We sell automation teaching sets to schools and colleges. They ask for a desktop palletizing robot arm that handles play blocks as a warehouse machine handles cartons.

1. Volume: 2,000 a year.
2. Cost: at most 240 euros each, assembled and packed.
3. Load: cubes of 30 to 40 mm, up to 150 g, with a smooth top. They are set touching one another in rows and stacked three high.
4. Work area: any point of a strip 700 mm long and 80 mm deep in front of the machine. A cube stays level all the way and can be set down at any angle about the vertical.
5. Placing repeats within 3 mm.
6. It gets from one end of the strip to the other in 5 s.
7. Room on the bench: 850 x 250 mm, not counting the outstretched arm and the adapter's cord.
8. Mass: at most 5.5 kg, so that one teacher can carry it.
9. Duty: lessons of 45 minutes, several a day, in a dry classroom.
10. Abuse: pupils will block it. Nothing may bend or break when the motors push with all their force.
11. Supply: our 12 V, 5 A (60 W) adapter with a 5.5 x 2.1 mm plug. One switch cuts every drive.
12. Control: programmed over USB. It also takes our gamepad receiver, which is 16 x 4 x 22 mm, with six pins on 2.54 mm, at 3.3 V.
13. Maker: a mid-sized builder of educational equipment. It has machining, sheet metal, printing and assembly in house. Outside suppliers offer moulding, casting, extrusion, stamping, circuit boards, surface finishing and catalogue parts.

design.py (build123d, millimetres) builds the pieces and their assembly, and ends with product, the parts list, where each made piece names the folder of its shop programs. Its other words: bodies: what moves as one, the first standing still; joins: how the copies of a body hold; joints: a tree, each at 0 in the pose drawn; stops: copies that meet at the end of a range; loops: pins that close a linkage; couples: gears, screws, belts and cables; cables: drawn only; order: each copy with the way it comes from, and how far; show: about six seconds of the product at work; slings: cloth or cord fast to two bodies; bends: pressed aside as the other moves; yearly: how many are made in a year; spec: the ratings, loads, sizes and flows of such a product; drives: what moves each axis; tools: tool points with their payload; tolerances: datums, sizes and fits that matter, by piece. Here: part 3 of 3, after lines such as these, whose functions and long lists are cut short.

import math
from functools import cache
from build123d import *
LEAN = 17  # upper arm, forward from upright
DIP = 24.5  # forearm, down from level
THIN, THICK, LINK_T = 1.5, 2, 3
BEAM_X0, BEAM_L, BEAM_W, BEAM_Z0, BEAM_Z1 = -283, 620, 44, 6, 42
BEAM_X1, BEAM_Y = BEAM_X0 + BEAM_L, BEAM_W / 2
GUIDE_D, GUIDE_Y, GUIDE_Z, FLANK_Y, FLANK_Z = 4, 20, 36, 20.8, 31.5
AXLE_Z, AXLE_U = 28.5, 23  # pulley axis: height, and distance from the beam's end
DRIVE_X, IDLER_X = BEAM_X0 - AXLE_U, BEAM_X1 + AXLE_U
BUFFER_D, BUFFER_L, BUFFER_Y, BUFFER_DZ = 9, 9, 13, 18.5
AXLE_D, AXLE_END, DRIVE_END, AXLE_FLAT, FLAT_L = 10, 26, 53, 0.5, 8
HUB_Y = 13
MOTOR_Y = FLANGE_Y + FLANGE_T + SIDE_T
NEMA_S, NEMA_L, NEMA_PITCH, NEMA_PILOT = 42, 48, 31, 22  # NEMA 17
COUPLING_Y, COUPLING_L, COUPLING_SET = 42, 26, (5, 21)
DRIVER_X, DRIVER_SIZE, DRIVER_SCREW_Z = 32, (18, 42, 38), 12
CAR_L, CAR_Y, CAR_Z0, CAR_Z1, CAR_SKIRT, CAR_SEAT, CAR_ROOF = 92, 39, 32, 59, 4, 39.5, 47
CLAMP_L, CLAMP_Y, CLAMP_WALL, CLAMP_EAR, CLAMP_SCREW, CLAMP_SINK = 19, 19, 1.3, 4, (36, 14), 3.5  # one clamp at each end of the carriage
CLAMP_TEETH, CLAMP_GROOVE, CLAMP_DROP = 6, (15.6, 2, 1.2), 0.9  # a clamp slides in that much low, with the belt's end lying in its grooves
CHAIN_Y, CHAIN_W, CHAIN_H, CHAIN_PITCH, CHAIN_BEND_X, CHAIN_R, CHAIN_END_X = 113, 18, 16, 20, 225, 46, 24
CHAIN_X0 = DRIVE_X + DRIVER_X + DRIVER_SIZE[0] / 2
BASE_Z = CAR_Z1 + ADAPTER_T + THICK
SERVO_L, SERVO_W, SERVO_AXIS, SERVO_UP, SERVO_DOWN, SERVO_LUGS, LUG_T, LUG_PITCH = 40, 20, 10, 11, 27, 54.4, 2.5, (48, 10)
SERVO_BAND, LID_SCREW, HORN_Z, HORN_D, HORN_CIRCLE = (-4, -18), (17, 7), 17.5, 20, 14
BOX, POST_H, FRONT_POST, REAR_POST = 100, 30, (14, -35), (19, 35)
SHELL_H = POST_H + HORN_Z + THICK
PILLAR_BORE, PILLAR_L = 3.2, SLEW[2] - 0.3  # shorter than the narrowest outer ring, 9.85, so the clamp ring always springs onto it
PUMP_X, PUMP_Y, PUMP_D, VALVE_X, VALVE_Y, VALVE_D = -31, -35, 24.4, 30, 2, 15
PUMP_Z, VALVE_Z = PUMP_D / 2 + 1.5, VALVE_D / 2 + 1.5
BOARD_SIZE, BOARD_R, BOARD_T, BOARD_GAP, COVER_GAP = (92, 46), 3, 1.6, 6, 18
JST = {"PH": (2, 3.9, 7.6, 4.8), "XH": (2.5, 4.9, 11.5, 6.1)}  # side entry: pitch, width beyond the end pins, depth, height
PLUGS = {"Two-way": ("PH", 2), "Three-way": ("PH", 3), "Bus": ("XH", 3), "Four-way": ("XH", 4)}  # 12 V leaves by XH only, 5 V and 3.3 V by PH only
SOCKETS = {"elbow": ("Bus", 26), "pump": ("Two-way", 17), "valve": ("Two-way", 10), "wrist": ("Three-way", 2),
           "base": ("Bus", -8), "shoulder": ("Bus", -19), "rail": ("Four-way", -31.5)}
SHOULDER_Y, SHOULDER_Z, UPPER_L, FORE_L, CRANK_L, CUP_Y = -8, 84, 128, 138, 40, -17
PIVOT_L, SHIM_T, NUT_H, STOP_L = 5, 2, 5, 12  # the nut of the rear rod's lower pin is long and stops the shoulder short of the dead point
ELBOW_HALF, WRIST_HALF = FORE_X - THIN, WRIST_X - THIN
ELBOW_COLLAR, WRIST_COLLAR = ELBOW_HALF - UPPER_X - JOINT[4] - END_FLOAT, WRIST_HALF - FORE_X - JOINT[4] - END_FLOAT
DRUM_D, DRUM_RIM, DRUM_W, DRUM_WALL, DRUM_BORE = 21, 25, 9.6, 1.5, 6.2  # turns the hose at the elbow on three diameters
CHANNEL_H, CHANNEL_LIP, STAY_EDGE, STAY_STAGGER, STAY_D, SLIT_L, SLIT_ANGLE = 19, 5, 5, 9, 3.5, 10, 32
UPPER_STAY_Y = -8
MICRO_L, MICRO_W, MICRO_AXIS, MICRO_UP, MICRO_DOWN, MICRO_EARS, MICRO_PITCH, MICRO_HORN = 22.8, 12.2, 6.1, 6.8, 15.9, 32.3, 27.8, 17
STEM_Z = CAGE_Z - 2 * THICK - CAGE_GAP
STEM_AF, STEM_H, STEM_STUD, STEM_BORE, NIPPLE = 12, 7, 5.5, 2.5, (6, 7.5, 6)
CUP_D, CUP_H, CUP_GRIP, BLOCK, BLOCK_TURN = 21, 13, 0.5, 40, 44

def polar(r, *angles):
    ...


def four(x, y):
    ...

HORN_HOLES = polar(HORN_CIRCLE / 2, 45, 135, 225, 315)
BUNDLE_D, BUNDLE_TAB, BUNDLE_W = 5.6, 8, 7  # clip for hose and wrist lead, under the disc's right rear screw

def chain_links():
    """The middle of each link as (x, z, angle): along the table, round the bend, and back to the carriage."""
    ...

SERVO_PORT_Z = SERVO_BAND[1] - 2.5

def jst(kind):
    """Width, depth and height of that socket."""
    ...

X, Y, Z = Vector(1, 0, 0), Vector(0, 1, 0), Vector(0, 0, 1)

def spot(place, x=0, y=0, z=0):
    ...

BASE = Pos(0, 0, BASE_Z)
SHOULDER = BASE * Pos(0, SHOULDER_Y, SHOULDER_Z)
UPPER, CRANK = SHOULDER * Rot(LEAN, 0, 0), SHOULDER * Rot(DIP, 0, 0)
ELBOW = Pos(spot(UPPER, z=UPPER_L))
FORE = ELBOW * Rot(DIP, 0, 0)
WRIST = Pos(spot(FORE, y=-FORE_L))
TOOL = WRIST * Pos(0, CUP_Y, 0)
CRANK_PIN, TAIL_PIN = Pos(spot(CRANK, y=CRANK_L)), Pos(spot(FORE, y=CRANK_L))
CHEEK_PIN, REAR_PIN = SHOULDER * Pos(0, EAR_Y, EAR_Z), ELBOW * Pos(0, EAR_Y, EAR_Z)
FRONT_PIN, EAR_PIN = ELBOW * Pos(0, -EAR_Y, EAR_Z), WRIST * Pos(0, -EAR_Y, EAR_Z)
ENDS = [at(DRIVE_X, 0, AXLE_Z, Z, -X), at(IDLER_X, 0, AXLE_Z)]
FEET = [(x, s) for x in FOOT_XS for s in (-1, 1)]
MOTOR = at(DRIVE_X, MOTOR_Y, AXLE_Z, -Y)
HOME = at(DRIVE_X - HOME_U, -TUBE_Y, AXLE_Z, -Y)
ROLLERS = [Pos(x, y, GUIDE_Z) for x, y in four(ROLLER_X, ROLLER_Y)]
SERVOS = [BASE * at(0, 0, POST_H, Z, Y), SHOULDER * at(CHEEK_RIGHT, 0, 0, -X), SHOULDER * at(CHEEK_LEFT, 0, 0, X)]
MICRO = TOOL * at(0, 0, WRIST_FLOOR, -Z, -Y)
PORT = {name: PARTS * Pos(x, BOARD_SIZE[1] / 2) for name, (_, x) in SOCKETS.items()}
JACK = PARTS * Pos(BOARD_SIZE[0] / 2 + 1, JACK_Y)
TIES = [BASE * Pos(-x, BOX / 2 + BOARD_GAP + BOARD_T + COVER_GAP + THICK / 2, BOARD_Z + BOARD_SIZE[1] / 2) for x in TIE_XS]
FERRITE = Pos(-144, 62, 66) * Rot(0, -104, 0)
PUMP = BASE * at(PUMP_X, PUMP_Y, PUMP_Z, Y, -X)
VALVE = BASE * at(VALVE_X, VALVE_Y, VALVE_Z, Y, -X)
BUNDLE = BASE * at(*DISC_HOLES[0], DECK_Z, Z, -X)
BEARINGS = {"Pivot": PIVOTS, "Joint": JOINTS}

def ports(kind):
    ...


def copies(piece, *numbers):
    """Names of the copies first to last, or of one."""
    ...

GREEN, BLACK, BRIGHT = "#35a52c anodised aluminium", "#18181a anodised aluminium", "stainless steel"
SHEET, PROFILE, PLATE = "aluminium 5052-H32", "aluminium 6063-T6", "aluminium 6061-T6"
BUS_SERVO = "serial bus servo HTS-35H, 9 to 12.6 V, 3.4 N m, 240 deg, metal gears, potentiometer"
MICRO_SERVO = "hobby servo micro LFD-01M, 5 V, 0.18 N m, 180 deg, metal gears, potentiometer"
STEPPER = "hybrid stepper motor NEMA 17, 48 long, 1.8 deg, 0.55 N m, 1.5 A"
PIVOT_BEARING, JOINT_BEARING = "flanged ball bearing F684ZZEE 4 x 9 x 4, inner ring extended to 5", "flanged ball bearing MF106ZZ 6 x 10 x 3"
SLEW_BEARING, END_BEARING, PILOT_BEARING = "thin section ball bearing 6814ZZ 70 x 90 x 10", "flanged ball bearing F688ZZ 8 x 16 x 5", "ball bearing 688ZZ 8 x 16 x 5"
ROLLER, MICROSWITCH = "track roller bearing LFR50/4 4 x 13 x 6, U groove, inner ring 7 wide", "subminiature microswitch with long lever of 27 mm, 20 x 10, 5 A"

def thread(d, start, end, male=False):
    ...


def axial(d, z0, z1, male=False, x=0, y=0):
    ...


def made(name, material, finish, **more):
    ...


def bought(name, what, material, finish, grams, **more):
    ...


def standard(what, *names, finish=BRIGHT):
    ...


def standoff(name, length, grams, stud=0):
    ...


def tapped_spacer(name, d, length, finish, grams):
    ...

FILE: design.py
PIECES = {k: v for entry in [
    made("Beam", PROFILE, "aluminium", set=True), made("Guide rod", "hardened shaft steel", "ground steel"), made("Foot", PROFILE, BLACK),
    made("End block", PLATE, BLACK), made("Drive cap", PLATE, BLACK), made("Drive side plate", SHEET, BLACK), made("Idler side plate", SHEET, BLACK), made("Idler tie", PLATE, BLACK),
    made("Drive shaft", "stainless steel 303", BRIGHT), made("Idler shaft", "stainless steel 303", BRIGHT),
    made("Coupling housing", PLATE, BLACK), made("Motor flange", PLATE, BLACK), made("Motor plate", SHEET, BLACK),
    made("Carriage", PLATE, BLACK), made("Belt clamp", PROFILE, BLACK), made("Adapter plate", SHEET, BLACK),
    made("Bottom plate", "steel DC01", "black paint"), made("Base shell", SHEET, GREEN), made("Servo plate", SHEET, BLACK), made("Turret hub", PLATE, "aluminium"),
    made("Controller board", "FR4", "black plastic"), made("Board cover", "acetal (POM)", "black plastic"), made("Bearing pillar", "brass C360", "nickel"),
    *[made(n, SHEET, GREEN) for n in ("Bearing ring", "Turret disc", "Left cheek", "Right cheek", "Pivot upright", "Upper arm", "Forearm", "Crank", "Wrist bracket")],
    *[made(n, SHEET, BLACK) for n in ("Push rod", "Rear rod", "Front rod", "Rocker")],
    *[made(n, PLATE, GREEN) for n in ("Elbow sleeve", "Elbow axle", "Wrist axle", "Elbow ring", "Wrist ring")],
    made("Hose guide", "acetal (POM)", "black plastic"), made("Cage top plate", SHEET, BLACK), made("Cage bottom plate", SHEET, BLACK),
    made("Cup stem", "brass C360", "nickel", threads=[axial(5, 1.5, STEM_STUD, True)]),
    # Screws without a lock nut take medium thread lock, except in the driver's ABS case; the hose barb takes thread sealant.
    # Torques in N m: M2 0.1, M3 in sheet or clinch nuts 0.4, M4 pivots and servo lugs 0.8.
    standard("ISO7380 M5x10", "Foot screw"), standard("ISO7380 M4x12", "Side plate screw"),
    standard("ISO7380 M3x10", "Cap screw", "Tie screw", "Cheek screw"), standard("ISO4026 M4x4", "Pulley set screw"), standard("ISO4026 M4x6", "Coupling set screw"),
    standard("ISO4762 M4x60", "Housing bolt"), standard("ISO4762 M3x60", "Cap bolt"), standard("ISO4762 M4x14", "Block screw", "Motor plate screw"),
    standard("ISO10642 M3x8", "Motor screw", "Adapter screw"), standard("ISO7380 M3x8", "Bottom screw", "Servo plate screw"), standard("ISO7380 M3x8", "Driver screw", finish="blackened steel"),
    standard("ISO7045 M2x10", "Switch screw"), standard("ISO7380 M3x6", "Chain screw", "Shell screw", "Cover screw", finish="blackened steel"), standard("ISO7380 M3x6", "Spline screw", "Cap plug screw"),
    standard("CLINCH M3", "Clinch nut", finish="zinc steel"), standard("STUD M3x8", "Clip stud", finish="zinc steel"), standard("ISO10511 M3", "Clip nut"),
    standard("ISO4026 M3x12", "Home striker", finish="blackened steel"), standard("ISO4762 M3x35", "Jack screw", finish="blackened steel"), standard("ISO4032 M2", "Micro lug nut"), standard("ISO4032 M4", "Lug nut", "Shoulder nut"),
    standard("ISO4762 M4x25", "Roller bolt"), standard("ISO10511 M4", "Roller nut"), standard("ISO4026 M3x8", "Preload screw", finish="blackened steel"), standard("ISO4762 M3x12", "Clamp screw"),
    standard("ISO7380 M4x6", "Arm bolt with thread lock", finish="blackened steel"), standard("ISO7380 M4x8", "Lug screw"), standard("ISO7380 M3x5", "Horn screw"),
    standard("ISO7045 M3x16", "Bearing screw"), standard("ISO7045 M3x10", "Disc screw"), standard("ISO7380 M4x12", "Shoulder screw"), standard("ISO7045 M4x25", "Rocker screw"), standard("ISO7045 M4x10", "Short pivot screw"),
    standard("ISO7045 M4x14", "Pivot screw"), standard("ISO7045 M4x16", "Long pivot screw"), standard("ISO10511 M4", "Pivot nut"), standard("ISO7045 M2x6", "Micro lug screw"), standard("ISO7045 M2x5", "Micro spline screw", "Micro horn screw"),
    standard("ISO7380 M3x12", "Cage screw"), standard("ISO4035 M5", "Stem nut"),
    bought("Stay screw", "wafer head screw M2x5, cross recess", "steel", "blackened steel", 0.2, threads=[axial(2, 0, -5, True)]),
    bought("Slot nut", "sliding T-slot nut M5, 10 x 8 x 3.4", "steel", "zinc steel", 1.6, threads=[axial(5, 0, 3.4)]),
    bought("Buffer", "polyurethane stud buffer 9 x 9, M3", "TPU", "#f2702a plastic", 1, threads=[axial(3, 0, -5, True)]),
    tapped_spacer("Upper arm stay", 2, 11, BLACK, 0.2), tapped_spacer("Forearm stay", 2, 18, BLACK, 0.3),
    # The nut of the rear rod's lower pin. Folded back without power, the upper arm meets it at 42 deg, 12 short of the levelling links' dead point.
    bought("Shoulder stop", f"hexagon standoff M4 x {STOP_L}, tapped through, 7 across flats", "steel", "zinc steel", 3, threads=[axial(4, 0, STOP_L)]),
    bought("Pivot spacer", "plain spacer 4.1 x 7 x 2", "aluminium", BLACK, 0.15),
    bought("Cage spacer", "plain nylon spacer 3.2 x 7 x 8", "PA6", "white plastic", 0.3),
    standoff("Servo standoff", POST_H, 4.7), standoff("Corner standoff", SHELL_H - THIN, 8), standoff("Board standoff", BOARD_GAP, 1, 4), standoff("Cover standoff", COVER_GAP, 2.6, 5),
    bought("Axle bearing outer", END_BEARING, "bearing steel", "ground steel", 3.2), bought("Axle bearing inner", END_BEARING, "bearing steel", "ground steel", 1.3),
    bought("Pilot bearing outer", PILOT_BEARING, "bearing steel", "ground steel", 2.7), bought("Pilot bearing inner", PILOT_BEARING, "bearing steel", "ground steel", 1.3),
    bought("Joint bearing outer", JOINT_BEARING, "bearing steel", "ground steel", 0.5), bought("Joint bearing inner", JOINT_BEARING, "bearing steel", "ground steel", 0.25),
    bought("Pivot bearing outer", PIVOT_BEARING, "bearing steel", "ground steel", 0.8), bought("Pivot bearing inner", PIVOT_BEARING, "bearing steel", "ground steel", 0.4),
    bought("Slewing bearing outer", SLEW_BEARING, "bearing steel", "ground steel", 86), bought("Slewing bearing inner", SLEW_BEARING, "bearing steel", "ground steel", 52),
    bought("Guide roller", ROLLER, "bearing steel", "ground steel", 3.6), bought("Guide roller hub", ROLLER, "bearing steel", "ground steel", 0.9),
    bought("Pulley", "timing pulley HTD 3M, 24 teeth, 15 mm belt, bore 10", "aluminium 6061", "aluminium", 18, threads=[thread(4, (0, AXLE_D / 2, HUB_Y), (0, 9, HUB_Y))]),
    bought("Belt", "timing belt HTD 3M, 3 mm pitch, 15 wide, open, cut to 450 teeth", "rubber", "black rubber", 44, flexible=True),
    bought("Coupling", "jaw coupling 19 x 26, bores 8 and 5", "aluminium", "aluminium", 16, threads=[thread(4, (0, r, z), (0, 9.5, z)) for r, z in zip((4, 2.5), COUPLING_SET)]),
    bought("Stepper motor", STEPPER, "laminated steel", "black paint", 365, threads=[axial(3, 0, -5, False, *p) for p in four(NEMA_PITCH / 2, NEMA_PITCH / 2)]),
    bought("Stepper shaft", STEPPER, "stainless steel 303", "ground steel", 5),
    bought("Stepper driver", "stepper driver in a case with M3 brass inserts, 12 V 1.5 A, I2C, with home input", "ABS", "black plastic", 32,
           threads=[thread(3, (0, 0, s * DRIVER_SCREW_Z), (0, 6, s * DRIVER_SCREW_Z)) for s in (-1, 1)] + [thread(3, *[(DRIVER_SIZE[0] / 2 - k, CHAIN_Y - MOTOR_Y + s * 5, -5) for k in (0, 6)]) for s in (-1, 1)]),
    bought("Home switch", MICROSWITCH, "PA6-GF30", "black plastic", 1.8), bought("Home switch lever", MICROSWITCH, "stainless spring steel 301", BRIGHT, 0.2, flexible=True),
    bought("Drag chain", "drag chain 16 x 18, pitch 20, with end brackets", "PA6", "black plastic", 120, flexible=True),
    bought("Vacuum pump", "diaphragm vacuum pump 370, 5 V 0.45 A, -47 kPa", "steel", "zinc steel", 65), bought("Release valve", "miniature solenoid air valve 3/2, 5 V 0.22 A", "steel", "zinc steel", 16),
    bought("Pump clip", "P-clip for 24 mm", "PA6", "black plastic", 1.5), bought("Valve clip", "P-clip for 15 mm", "PA6", "black plastic", 1),
    bought("Hose clip", "P-clip for 6 mm, steel with a rubber lining", "steel", "blackened steel", 1.5),
    *[bought(name, "nylon tie strap 2.5 wide, shut and trimmed", "PA6", "black plastic", 0.1, flexible=True) for name in ("Hose tie", "Lead tie")],
    bought("ESP32 module", "ESP32 core module with USB, on two 15-way sockets", "FR4", "black plastic", 9),
    bought("Receiver socket", "socket strip, 6 ways on 2.54, 8.5 high", "PBT-GF30", "black plastic", 0.5),
    bought("Gamepad receiver", "2.4 GHz receiver for a PS2-type gamepad, six pins on 2.54, 3.3 V", "ABS", "black plastic", 2),
    bought("Power jack", "DC barrel jack 5.5 x 2.1, 5 A, for the board", "PBT-GF30", "black plastic", 2), bought("Power switch", "slide switch 12.7 x 6.6, right angle, pins on 4.7, 6 A at 28 V", "PA6", "black plastic", 1.5),
    *[bought(f"{kind} {half}", f"JST {series} {half}, {ways} ways, {JST[series][0]:.1f} pitch, {dict(PH=2, XH=3)[series]} A", "PA6", "white plastic", dict(PH=0.3, XH=0.5)[series])
      for kind, (series, ways) in PLUGS.items() for half in ("socket", "plug")],
    bought("Power plug", "DC barrel plug 5.5 x 2.1 on the lead of the 12 V 5 A adapter", "PVC", "black plastic", 6), bought("Ferrite", "ferrite sleeve on the adapter's lead", "ferrite", "black plastic", 10),
    bought("Servo case", BUS_SERVO, "PA6-GF30", "black plastic", 30), bought("Servo middle", BUS_SERVO, "aluminium", "#4fc24a anodised aluminium", 25),
    bought("Servo lid", BUS_SERVO, "PA6-GF30", "black plastic", 6), bought("Servo sockets", BUS_SERVO, "PA6", "white plastic", 0.5),
    bought("Servo output", BUS_SERVO, "steel", "ground steel", 2.5, threads=[axial(3, HORN_Z - 1, HORN_Z - 7)]),
    bought("Servo horn", "disc horn 20 mm, 25 teeth, four M3 on 14", "aluminium", "aluminium", 2.5, threads=[axial(3, HORN_Z, HORN_Z - 3, False, *p) for p in HORN_HOLES]),
    bought("Micro servo case", MICRO_SERVO, "PA6-GF30", "black plastic", 13.3), bought("Micro servo output", MICRO_SERVO, "brass", "brass", 0.7, threads=[axial(2, MICRO_HORN - 2, MICRO_HORN - 6.5)]),
    bought("Micro servo horn", "disc horn 20 mm, 21 teeth, four M2 on 14", "aluminium", "aluminium", 2.5, threads=[axial(2, MICRO_HORN, MICRO_HORN - 3, False, *p) for p in polar(HORN_CIRCLE / 2, 0, 90, 180, 270)]),
    bought("Hose barb", "hose barb M3 for 2.5 mm bore", "brass", "nickel", 0.7, threads=[axial(3, 0, -3, True)]),
    bought("Suction cup", "bellows suction cup 21 mm, 1.5 folds, silicone, 11 N", "silicone", "#e8e6dc rubber", 1.6),
    bought("Block", "foam play block 40 mm", "foam", "#2cc08a plastic", 6, prop=True),
] for k, v in entry.items()}


def rings(body):
    return [f"{kind} bearing {ring}-{k}" for kind, seats in BEARINGS.items() for k, p in enumerate(seats, 1) for ring, b in zip(("outer", "inner"), p[2:]) if b == body]


def servo(k):
    return [f"Servo {part}-{k}" for part in ("case", "middle", "lid", "sockets")]


def lug_screws(k):
    return copies("Lug screw", 4 * k - 3, 4 * k)


def horn_screws(k):
    return copies("Horn screw", 4 * k - 3, 4 * k)


def horn(k):
    return [f"Servo output-{k}", f"Servo horn-{k}", f"Spline screw-{k}", *horn_screws(k)]


def one(*pieces):
    return [f"{piece}-1" for piece in pieces]


SOCKET_COPIES, PLUG_COPIES = [[c for kind in PLUGS for c in copies(f"{kind} {half}", 1, len(ports(kind)))] for half in ("socket", "plug")]
BOARD_PARTS = one("ESP32 module", "Power jack", "Power switch", "Receiver socket") + SOCKET_COPIES
BODIES = {
    "frame": one("Beam"),
    "drive pulley": one("Drive shaft", "Pulley", "Pulley set screw", "Coupling", "Stepper shaft", "Axle bearing inner", "Pilot bearing inner") + copies("Coupling set screw", 1, 2),
    "idler pulley": ["Idler shaft-1", "Pulley-2", "Pulley set screw-2", *copies("Axle bearing inner", 2, 3)],
    "carriage": one("Carriage", "Adapter plate", "Bottom plate", "Servo plate", "Vacuum pump", "Pump clip", "Release valve", "Valve clip", "Base shell", "Controller board",
                    "Board cover", "Gamepad receiver", "Hose tie", "Lead tie", "Home striker", "Power plug", "Ferrite", "Slewing bearing outer", "Bearing ring")
                + [c for n in ("Guide roller hub", "Roller bolt", "Roller nut", "Preload screw", "Clamp screw", "Adapter screw", "Arm bolt with thread lock", "Servo standoff", "Corner standoff", "Servo plate screw", "Lug nut",
                               "Shell screw", "Board standoff", "Cover standoff", "Cover screw", "Bearing pillar", "Bearing screw") for c in copies(n, 1, 4)]
                + [c for n in ("Belt clamp", "Clip stud", "Clip nut") for c in copies(n, 1, 2)]
                + copies("Clinch nut", 1, 8) + copies("Bottom screw", 1, 8) + copies("Chain screw", 3, 4) + BOARD_PARTS + PLUG_COPIES + servo(1) + lug_screws(1),
    **{f"roller {k}": [f"Guide roller-{k}"] for k in (1, 2, 3, 4)},
    "turret": one("Turret disc", "Turret hub", "Slewing bearing inner", "Hose clip", "Left cheek", "Right cheek", "Pivot upright", "Long pivot screw", "Shoulder stop")
              + copies("Disc screw", 1, 4) + copies("Cheek screw", 1, 6) + horn(1) + servo(2) + servo(3) + lug_screws(2) + lug_screws(3) + rings("turret"),
    "upper arm": one("Upper arm", "Shoulder screw", "Shoulder nut") + copies("Upper arm stay", 1, 6) + copies("Stay screw", 1, 12) + horn(2) + rings("upper arm"),
    "crank": one("Crank", "Pivot screw", "Pivot nut") + horn(3) + rings("crank"),
    "push rod": one("Push rod") + rings("push rod"),
    "forearm": one("Forearm", "Elbow axle", "Elbow ring", "Hose guide", "Elbow sleeve", "Rocker screw", "Short pivot screw") + ["Pivot screw-2", "Pivot nut-2"]
               + copies("Forearm stay", 1, 6) + copies("Stay screw", 13, 24) + rings("forearm"),
    "rocker": one("Rocker") + copies("Pivot screw", 3, 4) + copies("Pivot nut", 3, 4) + rings("rocker"),
    "rear rod": one("Rear rod") + rings("rear rod"),
    "front rod": one("Front rod") + rings("front rod"),
    "wrist": one("Wrist bracket", "Wrist axle", "Wrist ring", "Pivot spacer", "Micro servo case") + copies("Short pivot screw", 2, 3) + ["Long pivot screw-2", "Pivot nut-5"]
             + copies("Micro lug screw", 1, 2) + copies("Micro lug nut", 1, 2) + rings("wrist"),
    "cup": one("Micro servo output", "Micro servo horn", "Micro spline screw", "Cage top plate", "Cage bottom plate", "Cup stem", "Stem nut", "Hose barb", "Suction cup", "Block")
           + [c for n in ("Micro horn screw", "Cage spacer", "Cage screw") for c in copies(n, 1, 4)],
}


def hinge(name, on, moves, place, axis=X, **more):
    return {"name": name, "type": "hinge", "on": on, "moves": moves, "at": list(place.position), "axis": list(axis), **more}


def held_to(seat, face):
    return {"datums": [seat], "features": [{"at": face, "place": 0.05}]}


def put(names, way=None, travel=30, **more):
    step = {"put": [names] if isinstance(names, str) else names, **more}
    return step | ({"from": list(way), "travel": travel} if way is not None else {})


def via(names, *moves):
    return put(names, path=[list(m) for m in moves])


def group(name, *steps):
    return {"group": name, "steps": list(steps)}


def bearing(kind, k):
    return [f"{kind} bearing outer-{k}", f"{kind} bearing inner-{k}"]


def seated(k, kind="Pivot"):
    return put(bearing(kind, k), -Plane(BEARINGS[kind][k - 1][0]).z_dir, 10)


def run(body, place, *points):
    """Points of a cable on one body: each is x, y, z and then its heading, in that place."""
    return [[body, list(spot(place, *p[:3])), list((spot(place, *p[3:]) - place.position).normalized())] for p in points]


def cable(d, finish, *runs):
    return {"d": d, "finish": finish, "through": [point for points in runs for point in points]}


def plugged(name, dx=0):
    return run("carriage", PORT[name], (-dx, 2, jst(SOCKETS[name][0])[2] / 2, 0, 1, 0))


def into_box(name, dx=0):
    """Over the board's edge and in through the rear notch."""
    x = dx - SOCKETS[name][1]
    return plugged(name, dx) + run("carriage", BASE, (x, 55, 54.5, 0, -1, 0), (x, 50, 49.5, 0, -0.2, -1), (x, 43, 43.5, 0, -1, -0.3))


def tied(k, y, z):
    return run("carriage", TIES[k], (0, y, z, 1, 0, 0))


def round_the_drum(body, place, x, *angles):
    """Points on the hose guide, by their angle from the rear."""
    return run(body, place, *[(x, y, z, 0, -z, y) for y, z in polar((DRUM_D + HOSE + 1) / 2, *angles)])

def up_the_arm(x, clip, past):
    """From the tie, a loop that lets the base turn 120 each way. The clip on the turret keeps it to the right of the crank pin's path, and it enters the upper arm
    inside that path. It then slides between the stays of both channels and round the hose guide. Past the upright, at x past[0] and then past[1], the lead lies
    past[2] behind the hose, as the gap between upright and horn screws doesn't take them side by side."""
    y, z, lift = UPPER_STAY_Y / 2, CHANNEL_H / 2, clip[1] - BUNDLE_D / 2
    return (run("carriage", BASE, (72 - x, 100, 52 + lift, 0.1, 1, 0.15), (54, 118 - x, 57 + lift, -1, 0, 0.25)) + run("turret", BASE, (24 + x, 92, 64 + lift, -0.55, -1, 0.15))
            + run("turret", BUNDLE, *[(BUNDLE_TAB + clip[0], side * BUNDLE_W / 2, clip[1], 0, 1, 0) for side in (-1, 1)])
            + run("turret", BASE, (past[0], 8.5 + past[2], 77, -0.2, -0.15, 1)) + run("upper arm", UPPER, (past[1], 9.5 + past[2], 17, 0, -0.45, 1), (x, y, 45, 0, 0, 1), (x, y, 72, 0, 0, 1), (x, 4.2, 106, 0, 0.4, 1))
            + round_the_drum("upper arm", UPPER * Pos(0, 0, UPPER_L), x, -24, -5) + round_the_drum("forearm", FORE, x, 75, 95) + run("forearm", FORE, (x, -44, z, 0, -1, 0), (x, -112, z, 0, -1, 0)))


def to_servo(name, k, tie, loop, turning):
    """From the tie, a loop of 220 or more to a turret servo's rear socket."""
    return cable(SERVO_LEAD, "black rubber", plugged(name), tie, run("carriage", BASE, *loop), run("turret", BASE, *turning), run("turret", SERVOS[k], (SERVO_L - SERVO_AXIS, 0, SERVO_PORT_Z, -1, 0, 0)))


UPPER_UP, UPPER_REAR, FORE_UP = spot(UPPER, z=1) - UPPER.position, spot(UPPER, y=1) - UPPER.position, spot(FORE, z=1) - FORE.position
TRAVEL = [BEAM_X0 + BUFFER_L + CAR_L / 2, BEAM_X1 - BUFFER_L - CAR_L / 2]
WORLD = Pos(0, 0, 0)

ORDER = [
    put("Beam-1"), put("Guide rod-1", -Y, 10), put("Guide rod-2", Y, 10), put(copies("Slot nut", 9, 10), -X, 130), put(copies("Slot nut", 1, 4), -X, 110), put(copies("Slot nut", 5, 8), X, 120),
    *[step for k, (_, s) in enumerate(FEET, 1) for step in (put(f"Foot-{k}", s * Y), put(copies("Foot screw", 2 * k - 1, 2 * k), s * Y))],
    group("carriage", put("Carriage-1"), *[put([f"Guide roller-{k}", f"Guide roller hub-{k}"], -Z) for k in (1, 2, 3, 4)], put(copies("Roller bolt", 1, 4), Z, 40),
          put(copies("Roller nut", 1, 4), -Z), put(copies("Preload screw", 1, 2), -Y), put(copies("Preload screw", 3, 4), Y), put("Home striker-1", -X)),
    put("@carriage", X, 400),
    put("End block-1", -X), put(copies("Block screw", 1, 4), -X, 40), put("End block-2", X), put(copies("Block screw", 5, 8), X, 40),
    put(copies("Buffer", 1, 2), X, 10), put(copies("Buffer", 3, 4), -X, 10),
    group("drive axle", put("Drive shaft-1"), put("Pulley-1", -Y, 60), put("Pulley set screw-1", Z), put(bearing("Axle", 1), -Y, 10), put(bearing("Pilot", 1), Y, 35)), put("@drive axle", -X, 40),
    group("idler axle", put("Idler shaft-1"), put("Pulley-2", -Y, 60), put("Pulley set screw-2", Z), put(bearing("Axle", 2), -Y, 10), put(bearing("Axle", 3), Y, 10)), put("@idler axle", X, 40),
    put("Belt-1", in_place="threaded"), *[via(f"Belt clamp-{k}", -CLAMP_DROP * Z, s * (CLAMP_L + 5) * X) for k, s in ((1, -1), (2, 1))], put(copies("Clamp screw", 1, 4), Z),
    put("Drive cap-1", -X), put("Cap plug screw-1", Z), *[put(f"{end} side plate-{k}", s * Y, 45) for end in ("Drive", "Idler") for k, s in ((1, -1), (2, 1))],
    put(copies("Side plate screw", 1, 4) + copies("Cap screw", 1, 3), -Y), put(copies("Side plate screw", 5, 6), Y),
    put(copies("Jack screw", 1, 2), X, 50), put("Idler tie-1", X), put("Tie screw-1", -Y), put("Tie screw-2", Y),
    put("Coupling housing-1", Y, 60), put("Motor flange-1", Y), put(copies("Housing bolt", 1, 2) + copies("Cap bolt", 1, 2), Y, 70), put("Coupling-1", Y, 45), put("Coupling set screw-1", Z),
    group("motor", put("Motor plate-1"), put(one("Stepper motor", "Stepper shaft"), Y), put(copies("Motor screw", 1, 4), -Y), put("Stepper driver-1", Y, 60), put(copies("Driver screw", 1, 2), -Y)),
    put("@motor", Y, 40), put(copies("Motor plate screw", 1, 4), Y, 70), put("Coupling set screw-2", Z),
    put(one("Home switch", "Home switch lever"), -Y), put(copies("Switch screw", 1, 2), -Y),
    put("Adapter plate-1", Z), put(copies("Adapter screw", 1, 4), Z), put("Drag chain-1", Y), put(copies("Chain screw", 1, 2), X, 10), put(copies("Chain screw", 3, 4), Z),
    group("arm",
          put("Bottom plate-1"), put(copies("Clip stud", 1, 2), -Z), put(copies("Servo standoff", 1, 4) + copies("Corner standoff", 1, 4), Z), put(copies("Bottom screw", 1, 8), -Z),
          group("pump", put("Vacuum pump-1"), put("Pump clip-1", -Y)), put("@pump", Z, 60), group("valve", put("Release valve-1"), put("Valve clip-1", -Y)), put("@valve", Z, 60),
          put(copies("Clip nut", 1, 2), Z, 60),
          group("base servo", put("Servo plate-1"), put(servo(1) + ["Servo output-1"], -Z), put(lug_screws(1), -Z, 40), put(copies("Lug nut", 1, 4), Z), put("Servo horn-1", Z), put("Spline screw-1", Z)),
          put("@base servo", Z, 60), put(copies("Servo plate screw", 1, 4), Z),
          group("shell", put("Base shell-1"), put(copies("Clinch nut", 1, 4), -Z, 60), put(copies("Clinch nut", 5, 8), -Y, 10)), put("@shell", Z, 70), put(copies("Shell screw", 1, 4), Z),
          group("hub", put("Turret hub-1"), put(bearing("Slewing", 1), Z)), put("@hub", Z), put(horn_screws(1), Z),
          put(copies("Bearing pillar", 1, 4), Z), put("Bearing ring-1", Z), put(copies("Bearing screw", 1, 4), Z),
          group("turret",
                put("Turret disc-1"), group("upright", put("Pivot upright-1"), seated(1)), put("@upright", Z), put(copies("Cheek screw", 5, 6), -Z),
                group("shoulder", put("Right cheek-1"), put(servo(2) + ["Servo output-2"], X), put(lug_screws(2), X, 40), put("Servo horn-2", -X), put("Spline screw-2", -X),
                      group("upper arm", put("Upper arm-1"), seated(1, "Joint"), seated(2, "Joint"), put(copies("Upper arm stay", 1, 6), UPPER_REAR), put(copies("Stay screw", 1, 6), -X), put(copies("Stay screw", 7, 12), X)),
                      put("@upper arm", -X), put(horn_screws(2), -X)),
                put("@shoulder", UPPER_UP, 40), put(copies("Cheek screw", 3, 4), -Z), put("Shoulder nut-1", UPPER_REAR), put("Shoulder screw-1", -X),
                group("elbow drive", put("Left cheek-1"), put(servo(3) + ["Servo output-3"], -X), put(lug_screws(3), -X, 40), put("Servo horn-3", X), put("Spline screw-3", X),
                      group("crank", put("Push rod-1"), seated(2), seated(3), put("Crank-1", -X), put("Pivot screw-1", -X), put("Pivot nut-1", X)),
                      put("@crank", X), put(horn_screws(3), X)),
                put("@elbow drive", -X, 40), put(copies("Cheek screw", 1, 2), -Z)),
          put("@turret", Z), put("Hose clip-1", Y), put(copies("Disc screw", 1, 4), Z, 20),
          put("Hose guide-1", UPPER_UP), put("Elbow axle-1", -X), put("Elbow ring-1", X),
          group("forearm", put("Forearm-1"), seated(3, "Joint"), seated(4, "Joint"), put(copies("Forearm stay", 1, 6), -FORE_UP), put(copies("Stay screw", 13, 18), -X), put(copies("Stay screw", 19, 24), X)),
          put("@forearm", UPPER_UP, 40), put("Short pivot screw-1", -X), put("Elbow sleeve-1", X),
          group("rocker", put("Rocker-1"), seated(4)), put("@rocker", X), put("Rocker screw-1", X, 40), put("Pivot screw-2", -X), put("Pivot nut-2", X, 8),
          group("rear rod", put("Rear rod-1"), seated(5), seated(6)), put("@rear rod", Y), put(["Long pivot screw-1", "Pivot screw-3"], X),
          via("Shoulder stop-1", -9 * X, 40 * Z), via("Pivot nut-3", -7.2 * X, 40 * Y),
          group("wrist", put("Wrist bracket-1"), put(one("Micro servo case", "Micro servo output"), -Z), put(copies("Micro lug screw", 1, 2), Z), put(copies("Micro lug nut", 1, 2), -Z),
                put("Micro servo horn-1", -Z), put("Micro spline screw-1", -Z), put("Cage top plate-1", -Z), put(copies("Micro horn screw", 1, 4), -Z), put(copies("Cage spacer", 1, 4), -Z),
                group("nozzle", put("Cage bottom plate-1"), put("Cup stem-1", -Z), put("Stem nut-1", Z), put("Hose barb-1", Y)),
                put("@nozzle", -Z), put(copies("Cage screw", 1, 4), -Z), put("Suction cup-1", -Z)),
          put("Wrist axle-1", -X, 35), put("Wrist ring-1", X), put("@wrist", -Z, 45), put("Short pivot screw-2", -X), put("Short pivot screw-3", X),
          group("front rod", put("Front rod-1"), seated(7), seated(8)), put("@front rod", Z), put("Pivot spacer-1", Z), put(["Pivot screw-4", "Long pivot screw-2"], X), put(copies("Pivot nut", 4, 5), -X, 8),
          put(copies("Board standoff", 1, 4), Y), group("controller", put("Controller board-1"), put(BOARD_PARTS, Y)), put("@controller", Y),
          put(copies("Cover standoff", 1, 4), Y), put(PLUG_COPIES, Z, 10), put("Board cover-1", Y), put(copies("Cover screw", 1, 4), Y), put("Gamepad receiver-1", Y),
          put(one("Hose tie", "Lead tie"), in_place="tied")),
    put("@arm", Z, 40), put(copies("Arm bolt with thread lock", 1, 4), Z, 12), put("Power plug-1", -X), put("Ferrite-1", Z), put("Block-1", -Z),
]

SERVO_LEAD, WIRE, HOSE, CORD = 1.4, 1.2, 4, 3.4
HOSE_X, LEAD_X = 1.1, -1.9  # side by side in the channels
TWIN = ((-1, "red rubber"), (1, "black rubber"))
CHAIN_WAY = [(x, CHAIN_Y, z, -math.cos(math.radians(a)), 0, -math.sin(math.radians(a))) for x, z, a in chain_links()][::-1]
DRIVER = Pos(DRIVE_X + DRIVER_X, MOTOR_Y, AXLE_Z)

CABLES = [
    cable(CORD, "black rubber", run("carriage", JACK, (31, 0, 6.5, 1, 0, 0)), run("carriage", FERRITE, (0, 0, -19, 0, 0, 1), (0, 0, 19, 0, 0, 1)),
          run("carriage", WORLD, (-176, 76, 52, -0.2, 1, -0.65), (-177, 142, 10, 0.1, 1, -0.6), (-150, 166, CORD / 2, 1, 0.1, 0), (-60, 150, CORD / 2, 1, -0.3, 0))),
    cable(SERVO_LEAD, "black rubber", plugged("base"), run("carriage", BASE, (8, 55.3, 54.5, 0, -1, 0), (8, 50, 49, 0, -0.2, -1), (6.5, 45.5, 40, -0.25, -0.5, -1), (0, 40, 18, 0, -0.1, -1)),
          run("carriage", SERVOS[0], (SERVO_L - SERVO_AXIS, 0, SERVO_PORT_Z, -1, 0, 0))),
    to_servo("shoulder", 1, run("carriage", BASE, (21, 67, 56, 0.4, 1, 0)) + tied(0, 0.9, 4.7), [(62, 90, 54, 0.8, 1, 0.05), (96, 134, 57, 1, 0.3, 0.1), (96, 96, 64, -0.6, -1, 0.2)],
             [(56, 46, 80, -0.5, -1, 0.25)]),
    to_servo("elbow", 2, run("carriage", BASE, (-24, 67.5, 55.5, 0.5, 1, 0)) + tied(1, 0, 0.8), [(16, 88, 45, 1, 0.7, -0.25), (44, 108, 39, 0, 1, 0), (22, 110, 45, -0.7, -1, 0.35)],
             [(-16, 56, 70, -0.8, -1, 0.45), (-42, 33, 82, -1, -0.5, 0.2)]),
    cable(SERVO_LEAD, "#e0782a rubber", plugged("wrist"), run("carriage", BASE, (0, 67, 56, 0.5, 1, 0), (18, 78.5, 51.5, 1, 0.1, -0.2)), tied(0, 2.1, 3.3), up_the_arm(LEAD_X, (0.9, 6.1), (1.9, -0.1, 2.6)),
          run("forearm", FORE, (LEAD_X, -128, 8, 0, -1, -0.1)), run("wrist", MICRO, (-MICRO_AXIS, 0, -13.5, 1, 0, 0))),
    *[cable(WIRE, finish, into_box("pump", dx), run("carriage", BASE, (-25 + dx, 22, 38, -0.3, -1, -0.1), (PUMP_X + 2 + dx, -34, 33, 0, -1, -0.3), (PUMP_X + 2 + dx, -42, 25, 0, 0, -1)),
            run("carriage", PUMP, (-2 - 1.5 * dx, 4, 0, 0, 0, 1))) for dx, finish in TWIN],
    *[cable(WIRE, finish, into_box("valve", dx), run("carriage", BASE, (4, 35 + dx, 39, 1, -0.3, -0.3), (17 + dx, 23 + dx, 35, 0.8, -1, -0.15), (29 + dx, 8 + dx, 26, 0.15, -0.3, -1)), run("carriage", VALVE, (-dx, VALVE_D / 2, 4, 0, -1, 0))) for dx, finish in TWIN],
    cable(HOSE, "clear", run("carriage", PUMP, (0, -5, 64, 0, 0, 1)), run("carriage", BASE, (PUMP_X + 14, 43, VALVE_Z, 1, 0, 0), (VALVE_X - 14, 43, VALVE_Z, 1, 0, 0)), run("carriage", VALVE, (0, 0, 27, 0, 0, -1))),
    cable(HOSE, "clear", run("carriage", VALVE, (0, 0, -5, 0, 0, -1)),
          run("carriage", BASE, (VALVE_X, -17, 23, 0, 0, 1), (VALVE_X, -3, 37, 0, 1, 0.1), (16, 32, 39.5, -0.3, 1, 0.1), (13.5, 50, 47.5, 0, 1, 0.7), (14.5, 62, 52, 0.3, 1, 0)),
          tied(0, -0.3, 2.3), up_the_arm(HOSE_X, (-0.3, 3.6), (3.1, 2, 0)), run("forearm", FORE, (HOSE_X, -126, -4.5, 0, 0, -1)), run("wrist", WRIST, (10, 40, -28, 0, 0.1, -1), (5, 27, -42.5, -0.4, -1, 0)), run("cup", TOOL, (0, STEM_AF / 2 + 8, STEM_Z - STEM_H / 2, 0, -1, 0))),
    cable(CORD, "black rubber", plugged("rail"), run("carriage", BASE, (31.5, 73, 62, 0, 1, 0), (21, 91, 52, -1, 0.7, -1), (-2, 106, 22, -0.2, 0.4, -1)),
          run("carriage", WORLD, (CHAIN_END_X - 10, CHAIN_Y, BASE_Z + 6.5, 1, 0, 0), *CHAIN_WAY[:9]), run("frame", WORLD, *CHAIN_WAY[10:19], CHAIN_WAY[-2], (CHAIN_X0, CHAIN_Y, 11.5, -1, 0, 0.1))),
    cable(2.5, "black rubber", run("frame", MOTOR, (12, -8, -NEMA_L, 0, 0, -1), (22, -8, -NEMA_L - 10, 1, 0, 0)), run("frame", DRIVER, (0, DRIVER_SIZE[1], -8, 0, -1, 0))),
    *[cable(WIRE, "black rubber", run("frame", HOME, (-6.9, z, 3.2, -1, 0, 0), (x, z - 5, 3.2, 0, -1, 0), (x, -20, 3.2, 0, -1, 0), (x, -25, -1.8, 0, 0, -1)),
            run("frame", DRIVER, (dx, -22, -25, 0, 1, 0), (dx, 3, -25, 0, 1, 0), (dx, 9, -DRIVER_SIZE[2] / 2, 0, 0, 1))) for z, x, dx in ((6.5, -13, 0), (-6.5, -11.5, 2))],
]

product = {
    "name": "Desktop palletizing robot arm on a linear rail",
    "yearly": 2000,
    "pieces": PIECES,
    "bodies": BODIES,
    # The beam's lips are rolled onto the guide rods. Retaining compound holds the hub in the slewing bearing.
    # The pulleys' bearings are pressed on their shafts and slide in their plates.
    "joins": [[f"{kind} bearing outer-{k}", p[1], "press"] for kind, seats in BEARINGS.items() for k, p in enumerate(seats, 1)]
             + [[nut, "Base shell-1", "press"] for nut in copies("Clinch nut", 1, 8)] + [["Turret hub-1", "Slewing bearing inner-1", "glue"]]
             + [[stud, "Bottom plate-1", "press"] for stud in copies("Clip stud", 1, 2)] + [[tie, "Board cover-1", "tie"] for tie in one("Hose tie", "Lead tie")]
             + [[ring, "Drive shaft-1", "press"] for ring in one("Axle bearing inner", "Pilot bearing inner")] + [[ring, "Idler shaft-1", "press"] for ring in copies("Axle bearing inner", 2, 3)]
             + [[rod, "Beam-1", "crimp"] for rod in copies("Guide rod", 1, 2)] + [[nut, "Beam-1", "rests"] for nut in copies("Slot nut", 9, 10)]
             + [[part, "Controller board-1", "solder"] for part in BOARD_PARTS] + [[plug, socket, "press"] for plug, socket in zip(PLUG_COPIES, SOCKET_COPIES)]
             + [["Pump clip-1", "Vacuum pump-1", "clamp"], ["Valve clip-1", "Release valve-1", "clamp"], ["Suction cup-1", "Cup stem-1", "press"], ["Power plug-1", "Power jack-1", "press"],
                ["Gamepad receiver-1", "Receiver socket-1", "press"]],
    # The controller keeps the shoulder's lean and the forearm's dip within 67 of each other. While cage or load is below the turret's servos, it keeps
    # the cup 125 or more from the base's axis, clear of shell, bottom plate and board. The ranges give each axis by itself
    "joints": [
        {"name": "rail", "type": "slide", "on": "frame", "moves": "carriage", "at": [0, 0, GUIDE_Z], "axis": [1, 0, 0], "range": TRAVEL},
        hinge("drive pulley", "frame", "drive pulley", ENDS[0], Y), hinge("idler pulley", "frame", "idler pulley", ENDS[1], Y),
        *[hinge(f"roller {k}", "carriage", f"roller {k}", place, Z) for k, place in enumerate(ROLLERS, 1)],
        hinge("base", "carriage", "turret", BASE * Pos(0, 0, SHELL_H), Z, range=[-120, 120]),
        hinge("shoulder", "turret", "upper arm", SHOULDER, range=[-40 - LEAN, 95 - LEAN]),
        hinge("elbow", "turret", "crank", SHOULDER, range=[-20 - DIP, 88 - DIP]),
        hinge("elbow pivot", "upper arm", "forearm", ELBOW), hinge("crank pin", "crank", "push rod", CRANK_PIN),
        hinge("rocker pivot", "forearm", "rocker", ELBOW), hinge("cheek pin", "turret", "rear rod", CHEEK_PIN),
        hinge("wrist pivot", "forearm", "wrist", WRIST), hinge("rocker pin", "rocker", "front rod", FRONT_PIN),
        hinge("cup", "wrist", "cup", MICRO, Z, range=[-90, 90]),
    ],
    "loops": [{"between": pair, "at": list(place.position), "axis": [1, 0, 0]} for pair, place in ((["push rod", "forearm"], TAIL_PIN), (["rear rod", "rocker"], REAR_PIN), (["front rod", "wrist"], EAR_PIN))],
    "stops": [{"joint": "rail", "at": end, "between": ["Carriage-1", buffer]} for end, buffer in zip(TRAVEL, ("Buffer-1", "Buffer-3"))],
    # The motor turns the pulley, which pulls the carriage 72 a turn; the rollers ride on the carriage and roll on rods that stand still.
    "couples": [{"follows": "drive pulley", "drive": "rail", "between": ["Belt clamp-1", "Pulley-1"], "belt": "Belt-1"},
                {"follows": "idler pulley", "drive": "drive pulley", "between": ["Pulley-2", "Pulley-1"], "belt": "Belt-1"},
                *[{"follows": f"roller {k}", "drive": "rail", "between": [f"Guide roller-{k}", f"Guide rod-{2 - k % 2}"], "friction": True} for k in (1, 2, 3, 4)]],
    "bends": [["Home switch lever-1", "Home striker-1"], ["Home switch lever-1", "Carriage-1"]],  # the striker pushes the lever clear before the carriage reaches it
    "slings": [["Drag chain-1", "frame", "carriage"]],
    # Peaks are stall values. Rated values are estimates: a third of stall for the servos, half of the holding torque for the stepper.
    "drives": [{"joint": "rail", "by": ["Stepper motor-1", "Stepper shaft-1"], "rated": 24, "peak": 45, "speed": 150},
               *[{"joint": joint, "by": [f"Servo case-{k}", f"Servo output-{k}"], "rated": 1.2, "peak": 3.4, "speed": 330} for k, joint in enumerate(("base", "shoulder", "elbow"), 1)],
               {"joint": "cup", "by": one("Micro servo case", "Micro servo output"), "rated": 0.06, "peak": 0.18, "speed": 500}],
    "tools": [{"on": "Suction cup-1", "at": list(spot(TOOL, z=STEM_Z - STEM_H - CUP_H)), "payload_kg": 0.15}],
    # 12 V, 5 A from the mains adapter: plug, jack, 5 A fuse, slide switch, which cuts every drive, and a MOSFET against a reversed supply. The product has no other stop button.
    # 12 V motor rail, behind a shunt that the controller reads: it ramps the moves to stay under 4.2 A, and halts the servos within 2 ms when a collision takes more.
    # From it, each through its own 2 A resettable fuse and a 3 A XH plug: the base, shoulder and elbow servos (under 1 A each in work, 3 A at stall; driver and
    # potentiometer inside), by a three-core lead each with the half-duplex bus; and the stepper driver (1.5 A a phase), by a four-core lead with I2C through the drag chain.
    # The motor's lead and the home switch's two wires end at that driver.
    # 12 V behind a diode and 220 uF, which bridge a dip of 10 ms, to the ESP32 module. It makes the 3.3 V of the bus buffers, the current amplifier, the gamepad's receiver,
    # the I2C pull-ups and the spare sensor port.
    # 5 V, 3 A from the board's step-down converter: cup servo (0.7 A, pulse width, three-core lead up the arm),
    # pump (0.45 A) and valve (0.22 A), each on a low-side MOSFET with a diode and a twin lead.
    # Air: pump, hose, valve, hose up the arm, barb, stem, cup. With the valve open to its vent the load drops.
    # The hose is silicone, 4 x 2.5, stretched over each nipple. The servo leads are flat, with three cores, and drawn round
    "cables": CABLES,
    # The slewing bearing is clamped where the base servo's horn has centred it. Forearm and wrist bracket are formed 0.1 to 0.4 wide, and drawn onto their axles by the screws.
    # The idler's plates are drawn tight once the jack screws have put 45 N in each span, and the cheeks once their shafts turn freely; each stands at one step
    "order": ORDER,
    # The lengths that set the slewing bearing's clamp and the end float of elbow and wrist.
    "tolerances": {**{name: held_to([r, 0, 0], [r, 0, length]) for name, r, length in (("Bearing pillar", 2, PILLAR_L), ("Elbow ring", 3.5, ELBOW_COLLAR), ("Wrist ring", 3.5, WRIST_COLLAR))},
                   **{name: held_to([3.5, 0, collar - half], [2.4, 0, half]) for name, half, collar in (("Elbow axle", ELBOW_HALF, ELBOW_COLLAR), ("Wrist axle", WRIST_HALF, WRIST_COLLAR))}},
    "show": [{"move": {"shoulder": -20, "elbow": -25}, "seconds": 0.8},
             {"move": {"rail": 200, "base": 35, "cup": -35}, "seconds": 1.5},
             {"move": {"shoulder": 42, "elbow": 30}, "seconds": 1},
             {"move": {"shoulder": -15, "elbow": -22}, "seconds": 0.9},
             {"move": {"rail": -130, "base": -45, "cup": 60}, "seconds": 2.2},
             {"move": {"shoulder": 42, "elbow": 30}, "seconds": 1},
             {"move": {"rail": 0, "base": 0, "shoulder": 0, "elbow": 0, "cup": 0}, "seconds": 1.2}],
    "spec": {"grams": 4600, "volts": 12, "watts": 60,
             "loads": [{"on": "Cup stem-1", "newtons": 27, "way": [0, 0, 1]}, {"on": "Cup stem-1", "newtons": 18, "way": [1, 0, 0]}],  # elbow and base stalled against an obstacle
             "flows": [{"of": "air", "bar": -0.47, "in": list(spot(TOOL, z=STEM_Z - STEM_H - CUP_H + 1)), "out": list(spot(TOOL, 0, STEM_AF / 2 + 7, STEM_Z - STEM_H / 2)), "bore": 1.5}]},
}
